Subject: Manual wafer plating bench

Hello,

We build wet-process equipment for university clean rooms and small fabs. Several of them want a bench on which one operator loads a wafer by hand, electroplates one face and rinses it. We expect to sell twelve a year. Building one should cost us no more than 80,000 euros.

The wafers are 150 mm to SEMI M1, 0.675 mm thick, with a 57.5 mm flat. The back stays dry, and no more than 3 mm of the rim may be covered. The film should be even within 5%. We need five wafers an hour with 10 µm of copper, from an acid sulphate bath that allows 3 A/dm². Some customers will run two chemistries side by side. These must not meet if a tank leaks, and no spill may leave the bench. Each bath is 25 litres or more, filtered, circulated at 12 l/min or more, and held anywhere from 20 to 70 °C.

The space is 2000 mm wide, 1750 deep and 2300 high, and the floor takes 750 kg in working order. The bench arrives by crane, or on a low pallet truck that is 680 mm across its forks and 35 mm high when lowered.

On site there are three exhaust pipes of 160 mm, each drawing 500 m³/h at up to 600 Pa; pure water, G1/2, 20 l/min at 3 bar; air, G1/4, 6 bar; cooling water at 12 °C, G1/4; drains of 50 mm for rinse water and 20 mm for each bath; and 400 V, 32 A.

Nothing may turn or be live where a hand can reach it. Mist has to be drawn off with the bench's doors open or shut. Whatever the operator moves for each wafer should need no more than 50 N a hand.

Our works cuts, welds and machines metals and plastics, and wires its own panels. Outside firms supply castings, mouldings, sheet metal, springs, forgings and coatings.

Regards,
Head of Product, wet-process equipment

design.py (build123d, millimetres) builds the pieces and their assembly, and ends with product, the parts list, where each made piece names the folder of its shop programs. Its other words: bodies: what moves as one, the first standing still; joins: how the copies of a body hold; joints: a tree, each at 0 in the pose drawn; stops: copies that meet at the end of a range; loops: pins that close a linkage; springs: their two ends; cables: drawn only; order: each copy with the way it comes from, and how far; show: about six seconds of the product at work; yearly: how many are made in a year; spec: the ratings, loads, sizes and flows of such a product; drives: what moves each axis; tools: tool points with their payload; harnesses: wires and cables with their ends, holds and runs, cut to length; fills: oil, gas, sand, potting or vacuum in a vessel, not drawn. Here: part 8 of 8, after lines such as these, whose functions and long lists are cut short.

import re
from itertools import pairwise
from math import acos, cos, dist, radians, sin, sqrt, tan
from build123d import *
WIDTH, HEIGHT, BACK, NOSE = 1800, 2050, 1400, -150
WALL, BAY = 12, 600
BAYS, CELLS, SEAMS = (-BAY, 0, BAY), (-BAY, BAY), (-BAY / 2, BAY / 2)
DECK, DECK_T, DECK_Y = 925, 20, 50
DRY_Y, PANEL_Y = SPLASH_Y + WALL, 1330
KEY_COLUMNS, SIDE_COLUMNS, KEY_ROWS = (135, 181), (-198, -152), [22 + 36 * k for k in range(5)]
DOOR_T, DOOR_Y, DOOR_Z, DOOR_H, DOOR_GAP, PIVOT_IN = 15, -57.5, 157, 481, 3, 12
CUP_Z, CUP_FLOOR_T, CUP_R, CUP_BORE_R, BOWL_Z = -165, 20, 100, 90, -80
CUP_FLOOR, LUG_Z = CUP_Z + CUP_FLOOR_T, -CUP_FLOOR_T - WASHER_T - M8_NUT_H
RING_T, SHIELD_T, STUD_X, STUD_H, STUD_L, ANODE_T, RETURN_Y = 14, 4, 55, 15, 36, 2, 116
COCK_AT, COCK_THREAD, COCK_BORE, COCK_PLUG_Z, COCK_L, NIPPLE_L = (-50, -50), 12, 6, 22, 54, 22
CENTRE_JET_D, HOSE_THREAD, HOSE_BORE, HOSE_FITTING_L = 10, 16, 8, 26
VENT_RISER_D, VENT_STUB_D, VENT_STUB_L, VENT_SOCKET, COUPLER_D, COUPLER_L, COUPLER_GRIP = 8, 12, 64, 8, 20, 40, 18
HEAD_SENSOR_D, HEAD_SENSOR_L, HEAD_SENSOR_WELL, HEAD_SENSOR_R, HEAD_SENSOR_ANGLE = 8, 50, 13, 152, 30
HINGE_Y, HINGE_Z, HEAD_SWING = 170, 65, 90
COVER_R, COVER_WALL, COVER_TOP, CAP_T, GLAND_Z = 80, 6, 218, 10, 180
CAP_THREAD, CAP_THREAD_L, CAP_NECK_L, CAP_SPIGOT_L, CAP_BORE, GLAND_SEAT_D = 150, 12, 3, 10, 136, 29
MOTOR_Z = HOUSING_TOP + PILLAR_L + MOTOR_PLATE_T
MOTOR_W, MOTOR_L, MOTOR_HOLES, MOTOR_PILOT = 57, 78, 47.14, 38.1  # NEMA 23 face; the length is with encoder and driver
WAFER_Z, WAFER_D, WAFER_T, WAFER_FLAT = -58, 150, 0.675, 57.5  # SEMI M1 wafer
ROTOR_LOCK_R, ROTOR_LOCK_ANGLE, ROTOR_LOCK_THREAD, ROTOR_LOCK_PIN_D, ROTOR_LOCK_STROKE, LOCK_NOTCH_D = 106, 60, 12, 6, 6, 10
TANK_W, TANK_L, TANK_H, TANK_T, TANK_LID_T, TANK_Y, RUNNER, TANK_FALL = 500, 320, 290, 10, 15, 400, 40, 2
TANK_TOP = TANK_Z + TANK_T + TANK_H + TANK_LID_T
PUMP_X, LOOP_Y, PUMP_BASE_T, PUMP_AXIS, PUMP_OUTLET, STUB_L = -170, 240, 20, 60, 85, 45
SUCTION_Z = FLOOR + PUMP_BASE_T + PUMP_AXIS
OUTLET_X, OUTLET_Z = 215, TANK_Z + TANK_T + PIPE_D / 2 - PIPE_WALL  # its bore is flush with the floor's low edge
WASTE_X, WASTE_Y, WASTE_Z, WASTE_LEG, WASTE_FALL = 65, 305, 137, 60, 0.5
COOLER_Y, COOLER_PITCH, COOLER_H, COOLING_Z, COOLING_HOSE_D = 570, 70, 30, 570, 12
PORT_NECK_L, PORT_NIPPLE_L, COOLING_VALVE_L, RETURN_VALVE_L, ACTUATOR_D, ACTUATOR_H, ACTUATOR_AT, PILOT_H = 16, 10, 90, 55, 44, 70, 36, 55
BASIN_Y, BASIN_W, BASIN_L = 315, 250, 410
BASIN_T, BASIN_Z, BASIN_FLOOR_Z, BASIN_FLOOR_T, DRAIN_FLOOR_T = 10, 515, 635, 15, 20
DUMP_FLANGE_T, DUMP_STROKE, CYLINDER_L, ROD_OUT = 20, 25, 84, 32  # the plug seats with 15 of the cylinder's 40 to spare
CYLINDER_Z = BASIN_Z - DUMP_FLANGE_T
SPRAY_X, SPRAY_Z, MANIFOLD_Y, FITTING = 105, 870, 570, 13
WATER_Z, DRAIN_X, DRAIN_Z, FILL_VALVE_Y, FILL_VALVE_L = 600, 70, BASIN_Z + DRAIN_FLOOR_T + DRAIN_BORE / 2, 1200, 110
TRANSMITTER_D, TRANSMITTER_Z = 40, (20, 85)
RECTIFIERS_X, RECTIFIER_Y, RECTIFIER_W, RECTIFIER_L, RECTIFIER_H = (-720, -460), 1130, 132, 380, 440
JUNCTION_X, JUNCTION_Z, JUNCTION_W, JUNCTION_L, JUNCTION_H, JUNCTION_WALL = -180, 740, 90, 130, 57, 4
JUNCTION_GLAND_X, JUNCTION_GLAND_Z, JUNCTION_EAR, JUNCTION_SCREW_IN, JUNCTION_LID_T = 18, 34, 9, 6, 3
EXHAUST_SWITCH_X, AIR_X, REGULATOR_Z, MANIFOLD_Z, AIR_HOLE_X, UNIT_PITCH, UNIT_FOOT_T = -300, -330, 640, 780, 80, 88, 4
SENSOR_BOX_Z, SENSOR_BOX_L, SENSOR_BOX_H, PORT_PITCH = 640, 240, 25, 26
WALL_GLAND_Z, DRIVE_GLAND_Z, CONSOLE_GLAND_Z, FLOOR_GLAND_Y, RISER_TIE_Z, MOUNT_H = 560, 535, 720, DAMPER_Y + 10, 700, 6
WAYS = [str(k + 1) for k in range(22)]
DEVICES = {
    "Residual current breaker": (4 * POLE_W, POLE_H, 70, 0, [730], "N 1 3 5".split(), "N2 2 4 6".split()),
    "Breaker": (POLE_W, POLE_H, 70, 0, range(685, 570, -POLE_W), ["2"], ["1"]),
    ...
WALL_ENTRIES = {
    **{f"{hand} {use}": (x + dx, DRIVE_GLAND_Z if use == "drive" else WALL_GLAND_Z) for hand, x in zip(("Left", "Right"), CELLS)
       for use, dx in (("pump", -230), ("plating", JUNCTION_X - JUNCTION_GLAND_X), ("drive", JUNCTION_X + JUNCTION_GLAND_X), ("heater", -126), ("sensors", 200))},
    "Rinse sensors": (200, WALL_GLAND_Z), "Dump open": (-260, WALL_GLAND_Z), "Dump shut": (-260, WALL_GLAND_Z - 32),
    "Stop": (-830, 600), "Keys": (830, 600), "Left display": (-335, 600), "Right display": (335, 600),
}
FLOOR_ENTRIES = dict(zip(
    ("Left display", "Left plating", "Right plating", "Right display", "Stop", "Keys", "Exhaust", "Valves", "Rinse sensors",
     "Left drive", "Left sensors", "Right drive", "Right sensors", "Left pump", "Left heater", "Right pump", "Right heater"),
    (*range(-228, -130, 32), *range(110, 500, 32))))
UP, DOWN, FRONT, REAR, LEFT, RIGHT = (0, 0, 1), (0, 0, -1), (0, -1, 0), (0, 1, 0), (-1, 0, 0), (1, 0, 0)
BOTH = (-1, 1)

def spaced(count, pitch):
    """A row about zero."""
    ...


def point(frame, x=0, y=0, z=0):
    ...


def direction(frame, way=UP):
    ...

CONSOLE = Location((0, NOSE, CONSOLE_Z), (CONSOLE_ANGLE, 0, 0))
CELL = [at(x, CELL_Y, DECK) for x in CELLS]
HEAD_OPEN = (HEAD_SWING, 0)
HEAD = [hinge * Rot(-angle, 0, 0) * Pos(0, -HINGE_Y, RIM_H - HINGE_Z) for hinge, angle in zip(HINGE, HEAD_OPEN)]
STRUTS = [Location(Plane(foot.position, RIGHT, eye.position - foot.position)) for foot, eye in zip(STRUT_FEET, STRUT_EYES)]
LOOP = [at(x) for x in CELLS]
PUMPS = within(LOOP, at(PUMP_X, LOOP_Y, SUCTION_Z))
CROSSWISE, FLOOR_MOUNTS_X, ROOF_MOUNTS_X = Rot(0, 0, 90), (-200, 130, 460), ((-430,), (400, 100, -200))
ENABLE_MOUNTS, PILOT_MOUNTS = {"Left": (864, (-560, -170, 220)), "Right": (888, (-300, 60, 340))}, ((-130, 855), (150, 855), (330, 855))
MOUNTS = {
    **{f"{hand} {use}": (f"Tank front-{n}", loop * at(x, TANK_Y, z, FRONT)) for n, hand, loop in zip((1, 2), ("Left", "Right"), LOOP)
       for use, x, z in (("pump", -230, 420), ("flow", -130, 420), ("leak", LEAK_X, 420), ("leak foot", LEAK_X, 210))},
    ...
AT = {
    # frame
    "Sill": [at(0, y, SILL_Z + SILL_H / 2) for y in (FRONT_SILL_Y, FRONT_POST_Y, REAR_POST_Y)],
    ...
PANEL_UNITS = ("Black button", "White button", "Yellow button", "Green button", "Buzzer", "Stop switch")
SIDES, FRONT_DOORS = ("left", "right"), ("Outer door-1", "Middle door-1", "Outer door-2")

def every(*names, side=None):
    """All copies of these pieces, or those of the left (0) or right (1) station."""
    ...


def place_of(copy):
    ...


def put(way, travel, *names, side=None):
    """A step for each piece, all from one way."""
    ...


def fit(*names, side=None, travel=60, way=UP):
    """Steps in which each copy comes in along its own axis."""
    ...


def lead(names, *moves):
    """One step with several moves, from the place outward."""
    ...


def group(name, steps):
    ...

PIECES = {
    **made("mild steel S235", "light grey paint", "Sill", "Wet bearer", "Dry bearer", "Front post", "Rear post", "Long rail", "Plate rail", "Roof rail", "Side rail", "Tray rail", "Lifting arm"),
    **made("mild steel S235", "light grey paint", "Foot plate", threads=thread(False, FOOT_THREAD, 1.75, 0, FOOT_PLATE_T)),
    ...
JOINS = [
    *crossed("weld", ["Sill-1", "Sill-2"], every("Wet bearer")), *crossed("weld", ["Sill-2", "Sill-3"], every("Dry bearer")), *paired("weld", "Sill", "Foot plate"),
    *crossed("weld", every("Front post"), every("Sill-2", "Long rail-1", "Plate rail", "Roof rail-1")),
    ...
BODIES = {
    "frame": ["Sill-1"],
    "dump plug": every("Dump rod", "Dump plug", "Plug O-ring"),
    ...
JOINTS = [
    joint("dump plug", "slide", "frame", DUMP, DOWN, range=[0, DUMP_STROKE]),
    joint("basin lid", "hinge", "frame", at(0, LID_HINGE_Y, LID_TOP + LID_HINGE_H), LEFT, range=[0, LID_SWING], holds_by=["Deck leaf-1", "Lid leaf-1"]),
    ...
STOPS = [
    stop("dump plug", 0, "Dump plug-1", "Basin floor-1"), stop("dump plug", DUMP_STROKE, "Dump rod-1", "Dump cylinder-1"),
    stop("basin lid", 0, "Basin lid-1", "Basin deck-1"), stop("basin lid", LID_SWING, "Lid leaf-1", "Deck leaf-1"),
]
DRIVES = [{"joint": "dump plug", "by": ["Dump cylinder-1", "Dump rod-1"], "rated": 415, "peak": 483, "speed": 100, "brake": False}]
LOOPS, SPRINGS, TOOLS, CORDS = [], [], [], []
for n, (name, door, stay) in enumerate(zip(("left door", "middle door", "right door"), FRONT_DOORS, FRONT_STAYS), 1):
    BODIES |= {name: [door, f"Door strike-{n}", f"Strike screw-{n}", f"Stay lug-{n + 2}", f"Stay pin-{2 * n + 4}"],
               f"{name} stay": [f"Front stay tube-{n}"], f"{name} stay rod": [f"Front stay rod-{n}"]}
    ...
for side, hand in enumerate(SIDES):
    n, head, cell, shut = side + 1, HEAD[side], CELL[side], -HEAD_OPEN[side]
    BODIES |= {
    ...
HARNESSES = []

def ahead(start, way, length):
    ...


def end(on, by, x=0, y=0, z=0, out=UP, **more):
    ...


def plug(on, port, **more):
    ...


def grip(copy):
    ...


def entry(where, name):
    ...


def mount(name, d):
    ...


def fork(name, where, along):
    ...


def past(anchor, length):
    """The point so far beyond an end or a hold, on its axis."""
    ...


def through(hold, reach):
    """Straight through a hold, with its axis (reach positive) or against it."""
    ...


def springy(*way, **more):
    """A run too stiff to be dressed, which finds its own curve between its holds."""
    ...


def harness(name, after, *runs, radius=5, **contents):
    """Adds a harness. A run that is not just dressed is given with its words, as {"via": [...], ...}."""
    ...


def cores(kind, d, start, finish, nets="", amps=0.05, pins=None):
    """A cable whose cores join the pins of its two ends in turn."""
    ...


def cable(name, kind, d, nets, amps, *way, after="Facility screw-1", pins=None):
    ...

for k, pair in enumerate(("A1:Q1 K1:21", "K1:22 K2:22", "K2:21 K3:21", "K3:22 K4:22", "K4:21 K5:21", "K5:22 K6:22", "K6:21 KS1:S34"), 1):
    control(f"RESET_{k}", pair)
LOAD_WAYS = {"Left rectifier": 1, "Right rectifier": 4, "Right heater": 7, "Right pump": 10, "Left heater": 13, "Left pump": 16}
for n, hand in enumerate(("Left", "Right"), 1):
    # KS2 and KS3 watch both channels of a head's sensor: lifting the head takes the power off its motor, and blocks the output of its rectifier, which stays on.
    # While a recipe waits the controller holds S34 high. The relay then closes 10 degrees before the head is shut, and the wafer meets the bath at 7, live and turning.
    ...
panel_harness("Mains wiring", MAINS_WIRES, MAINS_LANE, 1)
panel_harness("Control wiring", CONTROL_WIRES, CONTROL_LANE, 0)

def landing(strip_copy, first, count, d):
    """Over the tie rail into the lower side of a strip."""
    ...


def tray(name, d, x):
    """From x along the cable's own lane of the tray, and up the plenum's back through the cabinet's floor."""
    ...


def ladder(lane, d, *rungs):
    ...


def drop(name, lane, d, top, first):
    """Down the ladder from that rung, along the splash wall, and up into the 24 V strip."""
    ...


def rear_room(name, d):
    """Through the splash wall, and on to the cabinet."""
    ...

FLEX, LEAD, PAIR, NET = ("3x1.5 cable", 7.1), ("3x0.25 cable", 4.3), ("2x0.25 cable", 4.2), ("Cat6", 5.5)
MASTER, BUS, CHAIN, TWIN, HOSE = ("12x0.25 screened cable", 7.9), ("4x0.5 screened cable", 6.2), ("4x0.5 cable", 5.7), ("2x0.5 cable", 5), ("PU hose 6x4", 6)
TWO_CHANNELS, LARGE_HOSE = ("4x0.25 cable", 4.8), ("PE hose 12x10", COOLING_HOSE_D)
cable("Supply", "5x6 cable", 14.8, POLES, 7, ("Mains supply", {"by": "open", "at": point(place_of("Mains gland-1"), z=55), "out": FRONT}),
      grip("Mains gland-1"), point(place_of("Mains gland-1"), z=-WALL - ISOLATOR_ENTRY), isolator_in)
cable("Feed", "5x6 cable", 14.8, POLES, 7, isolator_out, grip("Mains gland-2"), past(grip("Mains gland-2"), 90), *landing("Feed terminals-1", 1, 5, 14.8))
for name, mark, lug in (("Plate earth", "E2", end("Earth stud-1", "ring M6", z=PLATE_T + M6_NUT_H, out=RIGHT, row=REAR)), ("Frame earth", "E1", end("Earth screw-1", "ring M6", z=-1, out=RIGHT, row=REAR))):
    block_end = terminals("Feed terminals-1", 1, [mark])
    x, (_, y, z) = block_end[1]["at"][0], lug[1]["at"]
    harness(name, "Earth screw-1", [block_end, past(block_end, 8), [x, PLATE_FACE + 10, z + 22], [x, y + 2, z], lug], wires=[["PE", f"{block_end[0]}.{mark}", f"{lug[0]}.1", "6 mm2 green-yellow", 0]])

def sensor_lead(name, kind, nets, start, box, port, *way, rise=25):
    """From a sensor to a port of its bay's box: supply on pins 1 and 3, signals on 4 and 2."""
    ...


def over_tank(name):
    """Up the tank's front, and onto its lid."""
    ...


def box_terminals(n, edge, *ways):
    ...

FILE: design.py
for side, hand in enumerate(("Left", "Right")):
    n, h, head, cell, loop, box, strip_copy = side + 1, hand[0], HEAD[side], CELL[side], LOOP[side], 1 + 2 * side, f"Terminal strip-{5 + side}"

    # Motor cable, cathode lead and sense wire share a conduit that loops round the hinge.
    motor, brush = end(f"Motor case-{n}", "lead", -MOTOR_W / 2, 0, GLAND_Z - MOTOR_Z, LEFT), end(f"Brush holder-{n}", "lead", -11, 0, 9, LEFT, row=direction(head, REAR), pitch=8)
    joined, head_gland, deck_gland = fork("fork", point(head, -54, 0, GLAND_Z), direction(head, LEFT)), grip(f"Head gland-{n}"), grip(f"Deck gland-{n}")
    box_gland, row = grip(f"Large junction gland-{2 * n - 1}"), box_terminals(n, 1, 2, 4, 5, 6, 7, 8)
    harness(f"{hand} head", "Facility screw-1",
            springy(motor, joined, length=25.6), springy(joined, head_gland),
            [brush, past(brush, 18), point(head, -62, 8, 135), point(head, -40, 10, 160), past(joined, -14), joined],
            springy(head_gland, point(cell, -225, 250, 215) if HEAD_OPEN[side] else point(cell, -240, 60, 245), deck_gland, cover="white conduit 12", length=365),
            springy(deck_gland, past(deck_gland, -100), point(cell, JUNCTION_X + JUNCTION_GLAND_X, 280, -72), past(box_gland, 70), box_gland, row), radius=12,
            wires=[[f"CATHODE_{h}", f"{brush[0]}.1", f"{row[0]}.2", "4 mm2 flex black", 20], [f"CATHODE_SENSE_{h}", f"{brush[0]}.2", f"{row[0]}.4", "0.25 mm2 flex white", 0.01]],
            cables=[cores("4x0.34 screened robot cable", 5.4, motor, row, f"+24V_MOTOR_{h} 0V ROTOR_A_{h} ROTOR_B_{h}", 1.7, "5678")])

    # One stud takes the anode's current, the other its sense wire.
    power, sense = (end(f"Anode stud-{k}", "ring M8", z=LUG_Z, out=out, row=DOWN) for k, out in ((2 * n, FRONT), (2 * n - 1, REAR)))
    joined, box_gland, row = fork("fork", point(cell, -110, 75, CUP_Z - 22), LEFT), grip(f"Junction gland-{2 * n - 1}"), box_terminals(n, 1, 1, 3)
    harness(f"{hand} anode", "Facility screw-1",
            [power, point(cell, -STUD_X, 75, CUP_Z - 20), joined], [sense, point(cell, STUD_X, 75, CUP_Z - 24), joined],
            {"via": [joined, past(joined, 88), *through(mount(f"{hand} anode", 6), -40), past(box_gland, 52), box_gland, row], "cover": "grey sleeve"}, radius=10,
            wires=[[f"ANODE_{h}", f"{power[0]}.1", f"{row[0]}.1", "4 mm2 flex red", 20], [f"ANODE_SENSE_{h}", f"{sense[0]}.1", f"{row[0]}.3", "0.5 mm2 flex white", 0.01]])

    rectifier, row, box_gland = f"Rectifier-{n}", box_terminals(n, -1, 1, 2), grip(f"Large junction gland-{2 * n}")
    output = end(rectifier, "ferrule", 0, -RECTIFIER_L / 2 - 15, 200, FRONT, row=RIGHT, pitch=16)
    behind = past(output, 70 - 25 * side)
    cable(f"{hand} plating", "2x4 cable", 9.8, f"ANODE_{h} CATHODE_{h}", 20, row, box_gland, past(box_gland, 30), *rear_room(f"{hand} plating", 9.8),
          [FLOOR_ENTRIES[f"{hand} plating"], behind[1], behind[2] - 60 + 60 * side], behind, output)
    row, box_gland = box_terminals(n, -1, 3, 4, 5, 6, 7, 8), grip(f"Junction gland-{2 * n}")
    cable(f"{hand} drive", "6x0.5 screened cable", 7.2, f"ANODE_SENSE_{h} CATHODE_SENSE_{h} +24V_MOTOR_{h} 0V ROTOR_A_{h} ROTOR_B_{h}", 1.7,
          row, box_gland, past(box_gland, 30), *rear_room(f"{hand} drive", 7.2), *landing(strip_copy, 15, 6, 7.2))

    for use, amps, start, way in (
            ("pump", 0.5, end(f"Pump-{n}", "lead", 0, -135, 72), [point(PUMPS[side], 0, -135, 110), *through(mount(f"{hand} pump", 7.1), 70), point(loop, -230, 420, WALL_GLAND_Z)]),
            ("heater", 4.3, end(f"Heater-{n}", "lead", z=45), [point(place_of(f"Heater-{n}"), z=WALL_GLAND_Z - TANK_TOP)])):
        cable(f"{hand} {use}", *FLEX, f"L_{use.upper()}_{h} N PE", amps, start, *way, *rear_room(f"{hand} {use}", 7.1), *landing("Load terminals-1", LOAD_WAYS[f"{hand} {use}"], 3, 7.1))
    inlet, rising = plug(rectifier, "mains"), landing("Load terminals-1", LOAD_WAYS[f"{hand} rectifier"], 3, 7.1)
    held = [mount(f"{hand} rectifier {x}", 7.1) for x in FLOOR_MOUNTS_X]
    _, y, z = held[0][1]["at"]
    cable(f"{hand} rectifier", *FLEX, f"L_RECTIFIER_{h} N PE", 2.5, inlet, [RECTIFIERS_X[side] + 20, y, DECK + 50], *held, [rising[0][0] - 50, y, z + 35], *rising)
    enable, rising = plug(rectifier, "enable"), landing(strip_copy, 13, 2, TWIN[1])
    held = [mount(f"{hand} enable {x}", TWIN[1]) for x in ENABLE_MOUNTS[hand][1]]
    (x, _, top), (_, y, z) = enable[1]["at"], held[0][1]["at"]
    cable(f"{hand} enable", *TWIN, f"ENABLE_{h} 0V", 0.02, enable, [x, y, top], [x, y, z], *held, [rising[0][0], y, z], *rising)

    sensor_lead(f"{hand} flow", LEAD, f"+24V_SENSORS FLOW_{h} 0V", end(f"Flow sensor-{n}", "lead", 15, -36, 42, RIGHT), box, 2,
                *over_tank(f"{hand} flow"))
    sensor_lead(f"{hand} bath probe", PAIR, f"BATH_A_{h} BATH_B_{h}", end(f"Temperature probe-{2 * n - 1}", "lead", z=35), box, 1, rise=130)
    sensor_lead(f"{hand} limit probe", PAIR, f"LIMIT_A_{h} LIMIT_B_{h}", end(f"Temperature probe-{2 * n}", "lead", z=35), box, 3)
    sensor_lead(f"{hand} head sensor", TWO_CHANNELS, f"+24V_SENSORS HEAD_A_{h} 0V HEAD_B_{h}", end(f"Head sensor-{n}", "lead", z=-HEAD_SENSOR_L - 5, out=DOWN), box, 6,
                *through(mount(f"{hand} head sensor", TWO_CHANNELS[1]), -30), rise=47)
    sensor_lead(f"{hand} low level", PAIR, f"+24V_SENSORS LOW_{h}", end(f"Low level switch-{n}", "lead", z=35), box, 5)
    sensor_lead(f"{hand} high level", PAIR, f"+24V_SENSORS HIGH_{h}", end(f"High level switch-{n}", "lead", z=35), box, 7)
    sensor_lead(f"{hand} leak", LEAD, f"+24V_SENSORS LEAK_{h} 0V", end(f"Leak sensor-{box}", "lead", 0, 12, 7, REAR), box, 8,
                *through(mount(f"{hand} leak foot", 4.3), 45)[:2], *over_tank(f"{hand} leak"))
    cock, nipple = end(f"Cell cock-{n}", "fitting", z=COCK_L), end(f"Hose nipple-{n}", "fitting", z=NIPPLE_L)
    cable(f"{hand} cell drain", "PE hose 8x6", 8, "", 0, cock, past(cock, 55), past(nipple, 55), nipple)
    vent, nipple = end(f"Cell vent-{n}", "fitting", z=COUPLER_L), end(f"Plenum nipple-{n}", "fitting", z=HOSE_FITTING_L)
    cable(f"{hand} cell vent", *LARGE_HOSE, "", 0, vent, [*vent[1]["at"][:2], nipple[1]["at"][2]], nipple)
    # The controller opens the cooling valve only while the bath is too warm: water at 12 C takes 360 W from a bath at 20.
    valves = end(f"Cooling valve-{n}", "fitting", z=COOLING_VALVE_L), end(f"Return valve-{n}", "fitting", z=RETURN_VALVE_L)
    for k, (use, x, port) in enumerate(zip(("in", "out"), spaced(2, COOLER_PITCH), valves), 2 * n - 1):
        coil = end(f"Cooling coil-{n}", "fitting", x, 0, COOLER_H)
        cable(f"{hand} cooling {use}", *LARGE_HOSE, "", 0, coil, point(loop, x, COOLER_Y, COOLING_Z), grip(f"Cooling gland-{k}"), port)
    master = end(f"Sensor box-{box}", "lead", SENSOR_BOX_L / 2 - 14, 6, 17, RIGHT)
    cable(f"{hand} sensors", *MASTER, "+24V_SENSORS 0V " + " ".join(f"{net}_{h}" for net in "HEAD_A FLOW HIGH LOW LEAK BATH_A BATH_B LIMIT_A LIMIT_B HEAD_B".split()), 0.06,
          master, past(master, 55), point(loop, 200, 620, 660), point(loop, 200, 620, WALL_GLAND_Z), *rear_room(f"{hand} sensors", 7.9)[1:], *landing(strip_copy, 1, 12, 7.9))

# Rinse, air and exhaust
lying, lower, upper = (mount(name, 4.3) for name in MOUNTS if name.startswith("Rinse leak"))
sensor_lead("Rinse leak", LEAD, "+24V_SENSORS LEAK_M 0V", end("Leak sensor-2", "lead", 0, 12, 7, REAR), 2, 8,
            past(lying, -150), lying, [*lower[1]["at"][:2], lying[1]["at"][2]], lower, upper, past(upper, 40))
front, back = (mount(name, TWO_CHANNELS[1]) for name in MOUNTS if name.startswith("Resistivity"))

sensor_lead("Resistivity", TWO_CHANNELS, "+24V_SENSORS OHMS_A 0V OHMS_B", end("Resistivity probe-1", "lead", TRANSMITTER_D / 2, 0, 35, RIGHT), 2, 7,
            past(front, -115), front, back, past(back, 90), rise=54)
for port, name, z in ((1, "DUMP_OPEN", 12 - CYLINDER_L), (2, "DUMP_SHUT", -12)):
    sensor_lead(f"Reed switch {port}", PAIR, f"+24V_SENSORS {name}", end("Dump cylinder-1", "lead", -23.5, 0, z, LEFT), 2, port,
                [PORT_PITCH * (port - 4.5), 325 + 30 * port, CYLINDER_Z + z], *through(mount(f"Reed switch {port}", 4.2), 20 * port - 90), rise=68 - 26 * (port - 1))
master = end("Sensor box-2", "lead", SENSOR_BOX_L / 2 - 14, 6, 17, RIGHT)
cable("Rinse sensors", *MASTER, "+24V_SENSORS 0V LEAK_M DUMP_SHUT DUMP_OPEN OHMS_A OHMS_B", 0.03,
      master, past(master, 55), [200, 620, 660], [200, 620, WALL_GLAND_Z], *rear_room("Rinse sensors", 7.9)[1:], *landing("Terminal strip-4", 1, 7, 7.9))
coils, switch = plug("Valve manifold-1", "coils"), end("Pressure switch-1", "lead", 0, 36, 36, REAR)
cable("Valves", "5x0.34 cable", 5.6, "FILL DUMP 0V COOL_L COOL_R", 0.2, coils, past(coils, 50), *through(mount("Valves", 5.6), -45), [AIR_X - 140, 1094, 545],
      *tray("Valves", 5.6, AIR_X - 140), *landing("Terminal strip-4", 10, 5, 5.6))
cable("Exhaust", *TWIN, "+24V EXHAUST_OK", 0.05, switch, past(switch, 120), *tray("Exhaust", 5, EXHAUST_SWITCH_X), *landing("Terminal strip-4", 16, 2, 5))
supply, opens, shuts, pilot = (end("Valve manifold-1", "fitting", x, -30, 14, FRONT) for x in (-24, -8, 8, 24))
cable("Air supply", *HOSE, "", 0, supply, past(supply, 30), [AIR_X, PANEL_Y - 60, REGULATOR_Z + 10],
      *([AIR_X + AIR_HOLE_X, y, REGULATOR_Z] for y in (PANEL_Y - 60, PANEL_Y + WALL + 24)), end("Air regulator-1", "fitting", 22, 0, 24, RIGHT))
cable("Fill valve pilot", *HOSE, "", 0, pilot, past(pilot, 60), [-170, FILL_VALVE_Y + FILL_VALVE_L / 2, WATER_Z], end("Fill valve-1", "fitting", -95, 0, FILL_VALVE_L / 2, LEFT))
for n, hand, way in ((1, "Left", LEFT), (2, "Right", RIGHT)):
    port, actuator = end("Valve manifold-1", "fitting", 32 * way[0], 22, 14, way), end(f"Cooling valve-{n}", "fitting", -way[0] * ACTUATOR_D / 2, PILOT_H, ACTUATOR_AT, (-way[0], 0, 0))
    held = [mount(f"Cooling pilot {x}", 6) for x, _ in PILOT_MOUNTS if hand == "Right"]
    cable(f"{hand} cooling pilot", *HOSE, "", 0, port, past(port, 75), *held, past(actuator, 100), actuator)
for name, port, z in (("Dump open", opens, -12), ("Dump shut", shuts, 12 - CYLINDER_L)):
    wall, inlet, height = entry("wall", name), end("Dump cylinder-1", "fitting", 0, 23.5, z, REAR), WALL_ENTRIES[name][1]
    cable(name, *HOSE, "", 0, port, [*port[1]["at"][:2], height], past(wall, 440), wall, past(wall, -50), *through(mount(name, 6), -60), [-150, 420, CYLINDER_Z + z - 14], past(inlet, 70), inlet)

# Cabinet: network, monitor, fans and door switches
for name, start, port, way in (
        ("Controller network", plug("Controller-1", "net"), 8, []),
        ("Monitor network", plug("Monitor-1", "net"), 7, [[-330, 765, 1650], [-330, 840, 1650], [-330, 798, 1510], *ladder(3, 5.5, 2), [-330, 798, 1410], [-205, 975, 1360]]),
        ("Right rectifier network", plug("Rectifier-2", "net"), 4, [[-330, 873, 1302], [-330, 950, 1302]]),
        ("Left rectifier network", plug("Rectifier-1", "net"), 6, [*through(mount("Rectifier network", 5.5), -50), [-305, 850, 1318], [-305, 925, 1318]])):
    socket = plug("Network switch-1", port)
    cable(name, *NET, "", 0, start, past(start, 45), *way, past(socket, 45), socket)
start = plug("Monitor-1", "power")
cable("Monitor supply", "2x0.75 cable", 5.6, "+24V_SCREENS 0V", 1.9, start, past(start, 60), [-370, 825, 1810], *drop("Monitor supply", 0, 5.6, 4, 19))
for side, hand in enumerate(("Left", "Right")):
    start, held = end(f"Fan-{side + 1}", "lead", 0, -60, -10, FRONT), [mount(f"Fan {x}", 5) for x in ROOF_MOUNTS_X[side]]
    falling = drop(f"{hand} fan", 1 + side, 5, 5, 17 - 2 * side)
    x = falling[0][0]
    cable(f"{hand} fan", *TWIN, "+24V_SCREENS 0V", 0.2, start, past(start, 100), *held, [x, *held[0][1]["at"][1:]], [x, 800, 1950], *falling)
    start = end(f"Interlock switch-{side + 1}", "lead", 0, BOTH[side] * 38, 6, (0, BOTH[side], 0))
    nets = ("STOP_1C STOP_1D STOP_2C STOP_2D", "STOP_1B STOP_1C STOP_2B STOP_2C")[side]
    upright, lying, last = (mount(f"{hand} door{where}", 5.7) for where in ("", " 1200", " 940"))
    cable(f"{hand} door", *CHAIN, nets, 0.05, start, *[mount("Left door top", 5.7)] * (not side), upright, [*upright[1]["at"][:2], lying[1]["at"][2]], lying, last, past(last, -30),
          *landing("Terminal strip-3", 17 - 4 * side, 4, 5.7), after="Mullion screw-1")


# Console: a bus links the three key modules; each has a loom to the buttons of its bay, which is laid on the bench.
def to_console(name, d):
    """From inside the console to the cabinet."""
    gland_hold = entry("console", name)
    return [past(gland_hold, 55), gland_hold, past(gland_hold, -60), *through(mount(name, d), 60), *rear_room(name, d)]


KEY_BUS = "+24V_SCREENS 0V KEYS_A KEYS_B"
start = plug("Key module-3", "in", fitted_in_place=True)
cable("Keys", *BUS, KEY_BUS, 0.9, start, past(start, 30), *to_console("Keys", 6.2), *landing("Terminal strip-3", 1, 4, 6.2))
for n, slack in ((3, [[420, -22]]), (2, [[-150, -40], [-300, 0]])):
    start, finish = plug(f"Key module-{n}", "out"), plug(f"Key module-{n - 1}", "in")
    cable(f"Key link {n - 1}", *BUS, KEY_BUS, 0.5, start, *([x, y, start[1]["at"][2]] for x, y in slack), finish)
start = plug("Stop switch-1", "chain", fitted_in_place=True)
cable("Stop", *CHAIN, "STOP_1A STOP_1B STOP_2A STOP_2B", 0.05, start, past(start, 25), [-740, -30, 690], [-790, -80, 690], *to_console("Stop", 5.7), *landing("Terminal strip-3", 5, 4, 5.7))
for side, hand in enumerate(("Left", "Right")):
    start, socket = plug(f"Display-{side + 1}", "net", fitted_in_place=True), plug("Network switch-1", 2 - side, fitted_in_place=True)
    cable(f"{hand} display", *NET, "", 0, start, past(start, 35), [BOTH[side] * 450, -70, 730], *to_console(f"{hand} display", 5.5), past(socket, 60), socket)


def on_console(copy):
    return point(CONSOLE.inverse() * place_of(copy))[:2]


for n, bay in enumerate(BAYS, 1):
    socket, runs, wires, pins = plug(f"Key module-{n}", "keys"), [], [], iter(WAYS)
    keys = [copy for copy in every(*PANEL_UNITS[:-1]) if abs(on_console(copy)[0] - bay) < BAY / 2]
    for columns in (KEY_COLUMNS, SIDE_COLUMNS):
        middle = bay + sum(columns) / 2
        cluster = sorted((copy for copy in keys if abs(on_console(copy)[0] - middle) < 50), key=lambda copy: on_console(copy)[::-1])
        forks, common = {}, f"{socket[0]}.{next(pins)}"
        for copy in cluster:
            x, s = on_console(copy)
            forks[s], key = fork(f"row {middle:.0f} {s:.0f}", point(CONSOLE, middle, s - 14, -62), direction(CONSOLE, REAR)), end(copy, "screw", z=-42, out=DOWN, row=RIGHT, pitch=8)
            runs.append([key, point(CONSOLE, x, s, -62), *[past(forks[s], 10)] * (copy != "Buzzer-1"), forks[s]])
            if copy == "Buzzer-1":
                wires += [[net, f"{socket[0]}.{next(pins)}", f"{copy}.{k}", f"0.5 mm2 {colour}", 0.02] for k, net, colour in ((1, "BUZZER", "white"), (2, "0V", "blue"))]
                continue
            wires += [["KEY_COMMON", common, f"{copy}.1", "0.25 mm2 red", 0.02], [f"KEY_{len(wires) // 2 + 1}", f"{socket[0]}.{next(pins)}", f"{copy}.2", "0.25 mm2 white", 0.01]]
            common = f"{copy}.1"
        if forks:
            lowest = forks[min(forks)]
            runs.append({"via": [socket, past(socket, 22), [middle, -70, 715], past(lowest, -16), *forks.values()], "cover": "ties"})
    if bay:
        screen = plug(f"Display-{1 + (bay > 0)}", "power")
        runs.append([socket, past(socket, 35), [bay + 90, -20, 750], past(screen, 20), screen])
        wires += [[net, f"{socket[0]}.{k + 18}", f"{screen[0]}.{k}", f"0.5 mm2 {colour}", 0.35] for k, net, colour in ((1, "+24V_SCREENS", "red"), (2, "0V", "blue"))]
    harness(f"Key loom {n}", "Stylus-1", *runs, wires=wires)


# ---------------------------------------------------------------- order of assembly
def mounts_on(*pieces):
    return [mount for mount, (on, _) in zip(every("Tie mount"), MOUNTS.values()) if on.startswith(pieces)]


def frame_steps():
    return [
        {"put": ["Sill-2"]}, *put(FRONT, 100, "Wet bearer", "Sill-1"), *put(REAR, 100, "Dry bearer", "Sill-3"), *put(DOWN, 40, "Foot plate"),
        *put(UP, 100, "Front post", "Rear post"), *put(FRONT, 100, "Long rail-1", "Plate rail", "Roof rail-1", "Lifting arm"), *put(UP, 100, "Lifting pad"),
        *put(REAR, 100, "Long rail-2", "Long rail-3", "Roof rail-2"),
        *put(LEFT, 100, "Side rail", "Tray rail", side=0), *put(RIGHT, 100, "Side rail", "Tray rail", side=1),
        *fit("Rivet nut"),
    ]


def cabinet_steps():
    return [
        *put(FRONT, 800, "Tray floor"), *put(REAR, 700, "Rear floor"), *put(FRONT, 800, "Splash wall"), *put(DOWN, 140, "Levelling foot"),
        *(step for name in ("Foot nut", "Foot well", "Well plug") for step in (*put(UP, 900, *every(name)[:2]), *lead(every(name)[2:], (0, 0, 80), (0, 700, 0)))),
        *put(FRONT, 800, "Plinth", "Kick ledge", "Shaft floor", "Shaft side", "Shaft front", "Cell shaft front"),
        *fit("Wall screw", "Plenum nipple", "Cooling gland", *mounts_on("Tray floor", "Splash wall")),
        *put(LEFT, 1800, "Cable tray"), *fit("Tray screw"), *put(REAR, 700, "Rear kerb", "Rear plinth", "Tray drain", "Tray drain cap"),
        *fit("Waste pipe", travel=1200), *fit("Waste coupler", way=DOWN), *put(REAR, 700, "Plenum plate", "Plenum end", "Plenum back"), *fit(*mounts_on("Plenum back")),
        *lead(["Plenum drain-1"], (0, 15, 0), (0, 0, 100), (0, 500, 0)),
        *(step for n in (1, 2, 3) for step in lead([f"Damper-{n}", f"Damper blade-{n}"], (0, 500, 0))),
        *put(REAR, 700, "Exhaust duct", "Pressure switch"), *fit("Pressure switch screw", "Bay gland"),
        *put(REAR, 700, "Cabinet floor"), *fit("Floor gland", "Signal gland", "Plating gland", "Mains gland-2"), *put(UP, 900, "Partition"),
        *group("left wall", [{"put": ["Left wall-1"]}, *put(RIGHT, 40, "Hatch frame")]), *put(LEFT, 100, "@left wall"), *put(RIGHT, 100, "Right wall"),
        *put(FRONT, 900, "Junction box", "Sensor box"), *put(FRONT, 1000, "Water line"), *put(UP, 300, "Water union"), *put(REAR, 300, "Valve union"),
        *put(UP, 900, "Pump base", "Sensor block", "Leak sensor"), *fit("Leak sensor screw"),
        *fit("Junction box screw", "Sensor box screw", "Junction gland", "Large junction gland", *mounts_on("Partition", "Left wall", "Right wall", "Cabinet floor")),
    ]


def loop_steps(side):
    n, tank, housing = side + 1, f"{SIDES[side]} tank", f"{SIDES[side]} filter"
    return [
        *group(tank, [
            {"put": [f"Tank floor-{n}"]}, *put(DOWN, 50, "Tank runner", side=side), *put(UP, 320, "Tank front", "Tank back", "Tank end", side=side),
            *put(FRONT, 60, "Tank stub", "Tank union", *mounts_on(f"Tank front-{n}"), side=side),
            *put(UP, 320, "Tank lid", "Filler neck", "Heater boss", "Filter bracket", "Filler cap", "Cooling coil", "Heater", "Temperature probe", "Low level switch", "High level switch", "Hose nipple", side=side),
            *fit(*mounts_on(f"Tank lid-{n}"))]),
        *lead([f"@{tank}"], (0, -150, 0), (0, 0, 900)),
        *lead([f"Suction valve-{n}", f"Suction valve handle-{n}"], (0, -30, 0), (0, 0, 900)),
        *lead([f"Pump-{n}", f"Pump impeller-{n}"], (0, -18, 0), (0, 0, 900)), *fit("Pump screw", side=side),
        *put(UP, 900, "Valve saddle", side=side), *lead([f"Drain valve-{n}", f"Drain valve handle-{n}"], (0, -30, 0), (0, 0, 900)),
        *lead([f"Waste bend-{n}"], (0, -16, 0), (0, 0, 150), (0, -600, 0)),
        *put(UP, 700, "Flow sensor", "Sensor union", "Pump line", side=side), *lead([f"Filter inlet union-{n}"], (30, 0, 0), (0, -500, 0)),
        *group(housing, [{"put": [f"Filter sump-{n}"]}, *put(UP, 280, "Filter cartridge", "Sump O-ring", "Filter", side=side)]),
        *lead([f"@{housing}"], (20, 0, 0), (0, -550, 0)), *fit("Filter screw", side=side),
        *lead([f"Filter outlet union-{n}"], (30, 0, 0), (0, 0, 500)), *lead([f"Cell line-{n}"], (20, 0, 0), (0, 0, 500)), *put(UP, 300, "Cell union", side=side),
    ]


def cell_steps(side):
    n, name = side + 1, f"{SIDES[side]} cell"
    return [
        *group(name, [
            {"put": [f"Anode cup-{n}"]}, *put(UP, 200, "Bowl", side=side), *fit("Vent tube", side=side, way=RIGHT),
            *put(UP, 200, "Cell jacket", "Cell flange", side=side), *put(DOWN, 50, "Return pipe", side=side),
            *group(f"{name} inlet", [{"put": [f"Inlet tube-{n}"]}, *put(DOWN, 20, "Check screen", side=side)]),
            *put(UP, 220, "Inlet O-ring", "Stud O-ring", "Anode stud", side=side), *put(UP, 220, f"@{name} inlet"), *fit("Stud washer", "Stud nut", "Lug nut", side=side),
            *group(f"{name} check valve", [{"put": [f"Check valve body-{n}"]}, *put(UP, 60, "Check ball", "Check O-ring", side=side)]),
            *put(DOWN, 450, f"@{name} check valve"), *lead([f"Cell cock-{n}", f"Cell cock plug-{n}"], (0, 0, -100)),
            *put(UP, 200, "Anode", "Anode screw", "Anode barrier", "Inlet cap", "Diffuser", "Diffuser ring", "Diffuser screw", "Field shield", side=side),
            *group(f"{name} rim", [{"put": [f"Cell rim-{n}"]}, *fit("Vent stub", side=side), *fit("Vent plug", side=side, way=DOWN)]),
            *put(UP, 200, "Cell deck", "Conduit socket", "Rim O-ring", f"@{name} rim", side=side),
            *fit("Rim screw", side=side), *put(DOWN, 500, "Cell vent", side=side), *put(UP, 100, "Hinge block", side=side),
            *fit("Hinge block screw", "Hinge bush", "Deck gland", "Rest post", "Post bumper", side=side), *put(DOWN, 250, "Head sensor", "Strut hanger", side=side)]),
        *put(UP, 700, f"@{name}"),
    ]


def basin_steps():
    return [
        *group("basin", [
            {"put": ["Basin floor-1"]}, *put(UP, 60, "Standpipe", "Grid bar"), *put(FRONT, 50, "Basin front"), *put(REAR, 80, "Basin back", "Drain stub"), *put(DOWN, 50, "Drain floor"),
            *put(REAR, 500, "Spray bar"), *put(LEFT, 50, "Basin side-1"), *put(RIGHT, 50, "Basin side-2"),
            *group("spray manifold", [{"put": ["Spray tee-1"]}, *fit("Spray link"), *put(LEFT, 40, "Spray elbow-1"), *put(RIGHT, 40, "Spray elbow-2")]),
            *put(REAR, 60, "@spray manifold"), *fit(*mounts_on("Basin side", "Drain floor")), *put(UP, 300, "Basin deck", "Hinge bar", "Basin grid"),
            *group("dump valve", [
                {"put": ["Dump flange-1"]}, *put(UP, 60, "Dump flange O-ring", "Stem O-ring"), *lead(["Dump cylinder-1", "Dump rod-1"], (0, 0, -80)),
                *fit("Cylinder screw", travel=120), *put(UP, 60, "Dump plug", "Plug O-ring")]),
            *put(DOWN, 160, "@dump valve"), *fit("Dump flange screw", "Drain sleeve")]),
        *put(UP, 600, "@basin"), *fit("Resistivity probe", travel=320),
    ]


def head_steps(side):
    n, name = side + 1, f"{SIDES[side]} head"
    top, face = direction(HEAD[side]), direction(HEAD[side], DOWN)
    lower, upper = ([f"Bearing outer ring-{k}", f"Bearing inner ring-{k}"] for k in (2 * n - 1, 2 * n))
    return [
        *group(name, [
            {"put": [f"Bearing housing-{n}"]}, {"put": lower, "from": face, "travel": 40}, *put(top, 60, "Bearing spacer", side=side), {"put": upper, "from": top, "travel": 40},
            *put(top, 60, "Cover O-ring", side=side), *put(face, 60, "Housing O-ring", "Head lid", "Shaft seal", "Mist seal", side=side),
            *put(top, 60, "Head magnet", "Magnet plug", side=side), *fit("Housing screw", side=side),
            *put(face, 160, "Spindle", side=side), *put(top, 80, "Slip ring", "Spindle nut", "Brush holder", "Brush screw", "Coupling", "Motor pillar", "Motor plate", "Motor plate screw", side=side),
            {"put": [f"Motor case-{n}", f"Motor shaft-{n}"], "from": top, "travel": 60}, *fit("Motor screw", "Spindle key", side=side),
            *group(f"{name} holder", [{"put": [f"Holder body-{n}"]}, *fit("Breather", side=side)]),
            *put(face, 60, "Hub O-ring", f"@{name} holder", "Bus plate", "Bus lock washer", "Bus screw", "Contact pin", "Backing spring", "Backing plate", "Guide screw", side=side),
            *put(top, 200, "Drive cover", side=side), *fit("Cover screw", "Head gland", side=side),
            {"put": [f"Rotor lock-{n}", f"Rotor lock pin-{n}"], "from": top, "travel": 200},
            *group(f"{name} cup", [
                {"put": [f"Cup ring-{n}"]}, *put(top, 60, "Lip seal", "Finger ring", "Contact ring", "Clamp ring", "Cup O-ring", "Wafer", side=side),
                *group(f"{name} keeper", [{"put": [f"Wafer keeper-{n}"]}, *fit("Keeper detent", side=side)]), *put(top, 60, f"@{name} keeper")]),
            *put(face, 60, f"@{name} cup"),
            {"put": [f"Strut tube-{n}", f"Strut rod-{n}"], "from": direction(STRUTS[side], DOWN), "travel": 60}, *put(LEFT, 60, f"Strut pin-{2 * n}")]),
        *put(UP, 250, f"@{name}"), *put(REAR, 80, "Friction washer", side=side), *fit("Hinge pin", side=side, travel=130),
        *put(RIGHT, 30, "Hinge washer", *every("Hinge disc spring", side=side), "Hinge nut", side=side),
        *lead([f"Strut pin-{2 * n - 1}"], (-50, 0, 0), (-170, 0, -215), (0, -750, 0)),
    ]


def cap_steps(side):
    """The caps go on once the heads are wired."""
    name, face = f"{SIDES[side]} cap", direction(HEAD[side], DOWN)
    return [*group(name, [{"put": [f"Cover cap-{side + 1}"]}, *put(face, 30, "Cap O-ring", side=side)]),
            *lead([f"@{name}"], ahead((0, 0, 0), face, -CAP_SPIGOT_L - 3), (-BOTH[side] * BAY / 2, 0, 0), (0, -900, 0))]


def console_steps():
    out = direction(CONSOLE)
    return [
        *group("console", [
            {"put": ["Console plate-1"]}, *put(out, 40, "Display frame"), *({"put": [f"Display-{n}", f"Display glass-{n}"], "from": out, "travel": 80} for n in (1, 2)),
            *fit("Display screw", *PANEL_UNITS[:-1]), {"put": ["Stop switch-1", "Stop knob-1"], "from": out, "travel": 80}, *fit("Button nut", "Stylus clip"), *lead(every("Stylus"), (-115, 0, 0), (0, 0, 60))]),
        *put(out, 200, "@console"), *fit("Console screw", "Splash lip", "Lip screw"),
    ]


def electrics_steps():
    return [
        *group("mounting plate", [
            {"put": ["Mounting plate-1"]}, *put(FRONT, 40, "Earth stud"),
            *put(REAR, 150, "Earth nut-1", "Earth nut-2", "Device rail", "Short device rail", "Rail screw", "Trunking", "Side trunking", "Trunking screw",
                 "Tie rail", "Tie rail screw", "Board pillar", "Interface board", "Board screw", *every(*DEVICES)),
            *lead(["Comb busbar-1"], (0, 0, -18), (0, 150, 0)), *fit("Terminal screw")]),
        *put(REAR, 700, "@mounting plate", "Tie ladder"), *fit("Plate screw", "Ladder screw", "Earth screw"), *put(REAR, 600, "Rectifier"), *fit("Rectifier screw"),
        *lead(["Soffit-1"], (0, -30, 0), (0, 0, 300), (0, -900, 0)), *put(UP, 700, "Hood front"),
        *put(FRONT, 100, "Monitor frame"), *lead(["Monitor-1", "Monitor glass-1"], (0, -150, 0)), *fit("Monitor screw"),
        *group("roof", [{"put": ["Roof-1"]}, *put(DOWN, 60, "Fan", *mounts_on("Roof")), *fit("Fan screw")]), *put(UP, 100, "@roof"), *fit("Roof screw", "Roof plug"),
        *group("facility panel", [
            {"put": ["Facility panel-1"]}, *fit("Water inlet", "Cooling port", "Cooling valve", "Return valve", "Mains gland-1", "Air regulator", "Valve manifold", "Air unit screw"),
            *fit(*mounts_on("Facility panel")), *put(FRONT, 100, "Fill valve", "Isolator"), *fit("Isolator screw", "Isolator handle")]),
        *fit("Drain pipe", travel=900), *put(REAR, 900, "@facility panel"), *fit("Facility screw"),
        *put(REAR, 600, "Trunking cover", "Side trunking cover"),
        *(step for name in ("Junction lid", "Junction lid screw") for step in lead(every(name), (0, -120, 0), (-40, 0, -165), (0, -470, 0), (0, 0, -40), (0, -280, 0))),
        *(step for first, aside in ((0, 40), (1, -40)) for step in lead(every("Lug cap")[first::2], (0, 0, -30), (aside, 0, 0), (0, 0, -145), (0, -900, 0))),
        *put(REAR, 100, "Rear panel"), *fit("Rear panel screw"),
    ]


def door_steps():
    blocks, pins = every("Stay block"), every("Stay pin")
    steps = [
        *group("rear doors", [
            {"put": every("Rear door")}, *put(FRONT, 40, "Door magnet", "Magnet screw", "Mullion", *mounts_on("Mullion")), *fit("Interlock switch", "Interlock screw", "Lock barrel"),
            *put(FRONT, 40, "Lock cam", "Stay lug-1", "Stay lug-2"),
            *(step for n in (1, 2) for step in lead([f"Stay tube-{n}", f"Stay rod-{n}"], (0, -60, 0))), *put(UP, 40, *blocks[:2]), *fit(*pins[:4])]),
        *put(REAR, 100, "@rear doors", "Door washer-4", "Door washer-5"), *fit("Mullion screw", *every("Stay screw")[:4], "Door catch", "Catch screw"),
    ]
    for n, door in enumerate(FRONT_DOORS, 1):
        steps += [*group(f"front door {n}", [{"put": [door]}, *put(REAR, 20, f"Door strike-{n}", f"Strike screw-{n}", f"Stay lug-{n + 2}"),
                                             *lead([f"Front stay tube-{n}", f"Front stay rod-{n}"], (0, 60, 0)), *fit(pins[2 * n + 3])]),
                  *put(FRONT, 150, f"@front door {n}", f"Door washer-{n}"), *lead([pins[2 * n + 2]], (0, 0, -DOOR_H - 30), (0, -150, 0)),
                  *lead([f"Door spacer-{n}"], (0, -20, 0), (0, 0, -30), (0, -120, 0))]
    return steps + fit("Pivot pin", way=DOWN, travel=40)


ORDER = [
    *frame_steps(), *cabinet_steps(), *loop_steps(0), *loop_steps(1),
    *put(FRONT, 250, "Console floor", *every("Stay block")[2:]), *fit(*every("Stay screw")[4:]),
    *put(UP, 350, "Console back", "Console rib", "Key module"), *fit("Key module screw", "Console gland"),
    *put(FRONT, 100, "Band"), *put(UP, 100, "Console rail", "Wall ledge", "Partition ledge", "Cross ledge"), *lead(mounts_on("Cross ledge"), (0, 0, -20), (0, -150, 0), (0, 0, 1200)),
    *cell_steps(0), *cell_steps(1), *basin_steps(), *(step for name in ("Exhaust strip", "Slot collar") for step in lead(every(name), (0, 0, 300), (0, -950, 0))),
    *fit("Deck screw", "Strip screw", "Deck plug"), *put(UP, 250, "Deck seal"),
    *head_steps(0), *head_steps(1),
    *group("basin lid", [{"put": ["Basin lid-1"]}, *put(UP, 40, "Lid grip"), *fit("Grip screw")]), *put(UP, 100, "@basin lid"),
    *(step for n in (1, 2) for step in lead([f"Deck leaf-{n}", f"Lid leaf-{n}"], (0, 0, 60))), *fit("Deck leaf screw", "Lid leaf screw"),
    *electrics_steps(), *cap_steps(0), *cap_steps(1),
    *door_steps(), *console_steps(), *fit("Hatch panel", "Hatch screw"),
]

product = {
    "name": "Manual two-cell wafer plating bench",
    "yearly": 12,
    "pieces": PIECES,
    "bodies": BODIES,
    "joins": JOINS,
    "joints": JOINTS,
    "stops": STOPS,
    "loops": LOOPS,
    "springs": SPRINGS,
    "drives": DRIVES,
    "tools": TOOLS,
    # Supplies: 400 V 3N 32 A by 5x6 through the mains gland, isolator and residual current breaker; 230 V by seven C6 breakers;
    #   24 V 10 A from the power supply, by three C4 breakers; 0 to 18 V 20 A from each rectifier; air at 6 bar through the regulator.
    # Heater, pump and rectifier of each cell pass one safety contactor, and then:
    # Heaters, 4.3 A: contactor, which limiter and low level drop, and solid state relay; 3x1.5 along the tray.
    # Pumps, 0.5 A: contactor; 3x1.5 along the tray.
    #   A speed controller, set by 0 to 10 V against the flow sensor, holds each pump at 6 to 15 l/min.
    # Rectifiers, 2.5 A: 3x1.5, on all the time. Each has its own Cat6 to the switch, and a 2x0.5 from its head's safety relay to its enable input.
    # Anodes and cathodes, 20 A: rectifier; 2x4 to the junction box, 4 mm2 on to the anode stud and through the conduit to the brush.
    # Rotor motors, 1.7 A: main and head's safety relay, serial line from the controller; 6x0.5 to the junction box, with the cell's sense wires, and 4x0.34 in the conduit.
    # Head, flow, level, temperature, leak, resistivity and reed sensors: their own leads to the bay's sensor box, 12x0.25 on to safety relays, interface board and signal modules.
    #   The resistivity cell's transmitter takes the sensors' 24 V, and sends 4 to 20 mA.
    # Dump cylinder, fill valve and cooling valves: valve manifold, by 5x0.34 on the signal module that the main safety relay feeds; PU hoses of 6.
    # Emergency stop and door interlocks by 4x0.5, exhaust switch by 2x0.5, leak relays: safety relay, which drops contactors, valves and motors.
    # Buttons, buzzer and displays' 24 V: a loom to the key module of each bay; 4x0.5 with supply and serial line to the controller.
    # Monitor, 1.9 A: 2x0.75 at 24 V. Monitor and displays: Cat6 to the switch. Fans, 0.2 A: 2x0.5 at 24 V.
    "cables": CORDS,
    "harnesses": HARNESSES,
    "order": ORDER,
    "fills": [{"in": f"Tank floor-{n}", "of": "water", "litres": 30} for n in (1, 2)],
    "show": [
        {"move": {"left head": -HEAD_SWING}, "seconds": 1},
        {"move": {"left rotor": 720, "right rotor": 720, "left pump": 3600, "right pump": 3600, "left check ball": 15, "right check ball": 15}, "seconds": 1},
        {"move": {"right head": HEAD_SWING, "left head": 0, "left rotor lock": ROTOR_LOCK_STROKE, "right rotor lock": ROTOR_LOCK_STROKE, "left check ball": 0, "right check ball": 0}, "seconds": 1.1},
        {"move": {"left cup ring": 1080, "right cup ring": 1080, "basin lid": 80, "left door": 90, "middle door": 90, "right door": 90}, "seconds": 1.3},
        {"move": {"left cup ring": 0, "right cup ring": 0, "dump plug": DUMP_STROKE}, "seconds": 1},
        {"move": {"right head": 0, "left rotor lock": 0, "right rotor lock": 0, "basin lid": 0, "dump plug": 0, "left door": 0, "middle door": 0, "right door": 0}, "seconds": 1.1},
    ],
    "spec": {
        "size": [WIDTH, BACK - NOSE, HEIGHT],
        "grams": 580000,
        "volts": 400, "watts": 4000, "wafer": WAFER_D, "rpm": 200, "range_c": [20, 70], "bar": 1,
        "hot": {heater: 90 for heater in every("Heater")},
        "meets": ["H2SO4", "CuSO4", "DI water"],
        # The made pieces; the wetted screws, O-rings, fittings and units are of PP, PVDF, PEEK, PTFE, PFA, FKM and titanium
        "wetted": every("Bowl", "Anode cup", "Cell jacket", "Inlet tube", "Inlet cap", "Anode", "Anode stud", "Anode barrier", "Vent tube", "Diffuser", "Diffuser ring",
                        "Field shield", "Cup ring", "Lip seal", "Check valve body", "Check screen", "Return pipe", "Pump line", "Cell line",
                        "Tank floor", "Tank front", "Tank back", "Tank end", "Tank stub", "Basin floor", "Basin side", "Basin front", "Basin back", "Drain floor",
                        "Standpipe", "Grid bar", "Basin grid", "Dump flange", "Dump plug", "Spray bar", "Spray link", "Water line", "Drain stub", "Drain pipe", "Waste bend", "Waste pipe"),
        "flows": [
            *({"of": "water", "bar": 1, "in": point(loop, PUMP_X, TANK_Y, SUCTION_Z), "out": point(cell, z=CUP_FLOOR + 30), "open": {f"{hand} check ball": 12}, "bore": 4}
              for hand, loop, cell in zip(SIDES, LOOP, CELL)),
            *({"of": "water", "bar": 0.02, "in": point(cock, z=-CUP_FLOOR_T + 4), "out": point(cock, z=COCK_L - 4), "open": {f"{hand} cell drain": 90}, "bore": 4} for hand, cock in zip(SIDES, COCKS)),
            *({"of": "water", "bar": 0.03, "in": point(loop, OUTLET_X, TANK_Y, OUTLET_Z), "out": point(waste, z=BACK - WASTE_Y - 10), "open": {f"{hand} drain valve": 90}, "bore": 12}
              for hand, loop, waste in zip(SIDES, LOOP, WASTE)),
            {"of": "water", "bar": 3, "in": [0, PANEL_Y, WATER_Z], "out": [SPRAY_X, BASIN_Y, SPRAY_Z], "bore": 12},
            {"of": "water", "bar": 0.03, "in": [0, BASIN_Y, BASIN_FLOOR_Z + 8], "out": [DRAIN_X, BACK - 10, DRAIN_Z], "open": {"dump plug": DUMP_STROKE}, "bore": 20},
        ],
        "work": [{"drive": "dump plug", "by": "fluid", "out": "dump plug", "travel": DUMP_STROKE, "newtons": 20, "rated": 415}],
        "mates": [*([f"Lip seal-{side + 1}", "wafer pocket 150", point(HEAD[side], z=WAFER_Z), direction(HEAD[side])] for side in (0, 1)),
                  ["Water inlet-1", "G1/2"], ["Air regulator-1", "G1/4"]],
    },
}
